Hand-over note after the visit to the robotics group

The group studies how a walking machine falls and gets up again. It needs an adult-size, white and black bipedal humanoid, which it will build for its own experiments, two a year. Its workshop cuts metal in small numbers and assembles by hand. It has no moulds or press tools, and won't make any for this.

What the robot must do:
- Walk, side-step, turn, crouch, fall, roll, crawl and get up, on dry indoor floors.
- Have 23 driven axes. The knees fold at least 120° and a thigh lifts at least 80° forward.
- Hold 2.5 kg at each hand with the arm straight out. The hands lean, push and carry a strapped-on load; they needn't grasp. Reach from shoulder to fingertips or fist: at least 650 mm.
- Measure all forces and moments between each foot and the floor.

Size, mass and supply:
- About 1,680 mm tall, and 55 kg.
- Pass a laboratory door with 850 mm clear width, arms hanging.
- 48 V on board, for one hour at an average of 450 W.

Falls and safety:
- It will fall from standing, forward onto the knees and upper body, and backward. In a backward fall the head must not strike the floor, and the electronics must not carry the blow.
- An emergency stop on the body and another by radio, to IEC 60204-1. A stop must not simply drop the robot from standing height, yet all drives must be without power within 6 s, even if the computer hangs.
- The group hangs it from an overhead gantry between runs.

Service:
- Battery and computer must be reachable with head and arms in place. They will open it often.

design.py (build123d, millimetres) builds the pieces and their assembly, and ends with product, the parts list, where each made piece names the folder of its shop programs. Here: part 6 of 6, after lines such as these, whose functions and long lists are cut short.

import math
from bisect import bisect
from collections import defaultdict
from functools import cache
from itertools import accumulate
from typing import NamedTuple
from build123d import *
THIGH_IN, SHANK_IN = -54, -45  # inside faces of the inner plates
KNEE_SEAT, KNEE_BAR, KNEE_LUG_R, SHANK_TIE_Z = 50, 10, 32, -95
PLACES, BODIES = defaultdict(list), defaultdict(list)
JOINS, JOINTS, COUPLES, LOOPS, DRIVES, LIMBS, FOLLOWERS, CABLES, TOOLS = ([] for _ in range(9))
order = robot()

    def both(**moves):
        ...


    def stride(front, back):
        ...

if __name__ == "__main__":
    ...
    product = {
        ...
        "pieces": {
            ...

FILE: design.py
            "Cap screw M4x8": {"bought": "ISO4762 M4x8"},
            "Cap screw M4x10": {"bought": "ISO4762 M4x10"},
            "Cap screw M4x12": {"bought": "ISO4762 M4x12"},
            "Cap screw M4x16": {"bought": "ISO4762 M4x16"},
            "Cap screw M5x8": {"bought": "ISO4762 M5x8"},
            "Cap screw M5x12": {"bought": "ISO4762 M5x12"},
            "Cap screw M5x20": {"bought": "ISO4762 M5x20"},
            "Cap screw M5x25": {"bought": "ISO4762 M5x25"},
            "Cap screw M6x20": {"bought": "ISO4762 M6x20"},
            "Countersunk screw M3x6": {"bought": "ISO10642 M3x6"},
            "Countersunk screw M4x10": {"bought": "ISO10642 M4x10"},
            "Countersunk screw M4x25": {"bought": "ISO10642 M4x25"},
            "Countersunk screw M5x16": {"bought": "ISO10642 M5x16"},
            "Tapping screw 2.9x9.5": {"bought": "TAPPING 2.9x9.5"},
        },
        "bodies": BODIES, "joins": JOINS, "joints": JOINTS, "loops": LOOPS, "couples": COUPLES, "drives": DRIVES, "limbs": LIMBS, "followers": FOLLOWERS, "tools": TOOLS,
        # Rails: 48 V, 80 A from the pack, through its own fuse and the contactor to five harnesses: each leg on a 40 A blade fuse, arms and waist on 15 A each.
        # With all its drives at full speed at once, a leg would take 41 A at their lasting torque and 71 A at their peak; an arm 12 and 22 A, the waist 14 and 19 A.
        # The controller holds a leg to 38 A and all drives together to 76 A.
        # 12 V, 3 A from the power board's converter: computer 1.3 A, contactor coil 0.25 A, radio receiver 0.1 A, light bar 0.04 A, stop relay 0.01 A.
        # The main switch enables that converter, which also stops at 34 V to spare the cells; the computer kneels the robot down at 39 V.
        # The bus is charged through 4.8 ohms, and the contactor closes only when it has reached 90% of the pack's voltage. The drive boards start at 30 V.
        # A leg's 48 V and CAN leave by an XT90 (45 A, 90 A peak) and run down a trunk. Crimped branches feed hip yaw, hip roll, hip pitch and knee one by one, 9 A and 16 A at most,
        # and a fifth both ankle drives and the force sensor, 13 A and 24 A. Arms and waist run from drive board to drive board. No XT30 (15 A, 30 A peak) carries more than 14 A and 24 A.
        # A chain's last plug, or the sensor, holds its 120 ohm terminator.
        # Each of the 23 drive boards makes its own 12 and 3.3 V, drives its motor's three leads from three half bridges (11 A lasting, 20 A peak), and reads the rotor's magnet ring
        # by a Hall chip. Its six-pole socket takes the lead of the output's read head or, on a belt-driven joint, of the ring encoder in the trunnion.
        # Camera and inertial unit take 5 V from the computer's USB ports. The charging socket feeds the pack through its own 5 A fuse.
        # The drives have no brakes, so the stop is of category 1 (IEC 60204-1). Stop button and radio lie in series; when either opens, the computer sees it at once and kneels the robot
        # onto its pads, in 1.6 s. A relay on the power board, held up by its capacitors alone, opens the contactor 2 to 5 s after the stop, whatever the computer does: that cuts all drives.
        # When the computer has been silent for 0.1 s, each drive board runs its joint's stored path to the knees by itself, with hip pitch held to 77 N m and hip roll to 48; when the supply goes, it shorts its motor's windings.
        # The braking resistor lies across the bus above 58 V, and empties it once that relay has dropped.
        "cables": CABLES, "order": order, "balances": True,
        # The knee bar's ends are tenons: its second face gets a measured last cut
        "tolerances": {"Knee bar": {"general": "ISO 2768-mK", "datums": [[SHANK_IN, 0, KNEE_BAR / 2]], "features": [{"at": [SHANK_IN, 0, -KNEE_BAR / 2], "place": 0.03}]}},
        "show": [
            {"move": stride("left", "right"), "seconds": 0.9},
            {"move": stride("right", "left"), "seconds": 0.9},
            {"move": {**both(hip_pitch=10, knee=20, ankle_pitch=10, hip_roll=12, ankle_roll=12, hip_yaw=15, shoulder_pitch=10, shoulder_roll=45, shoulder_yaw=40, elbow=30),
                      "waist yaw": 25, "waist roll": 10}, "seconds": 1.3},
            {"move": {**both(hip_pitch=62, knee=92, ankle_pitch=30, hip_roll=3, ankle_roll=3, hip_yaw=0, shoulder_pitch=110, shoulder_roll=10, shoulder_yaw=0, elbow=15),
                      "waist yaw": 0, "waist roll": 0, "waist pitch": 25}, "seconds": 1.6},
            {"move": {**both(hip_pitch=0, knee=0, ankle_pitch=0, hip_roll=0, ankle_roll=0, shoulder_pitch=0, shoulder_roll=0, elbow=0), "waist pitch": 0}, "seconds": 1.4},
        ],
        "spec": {"size": [None, None, 1680], "grams": 55000, "volts": 48, "watts": 450, "run_hours": 1},
    }
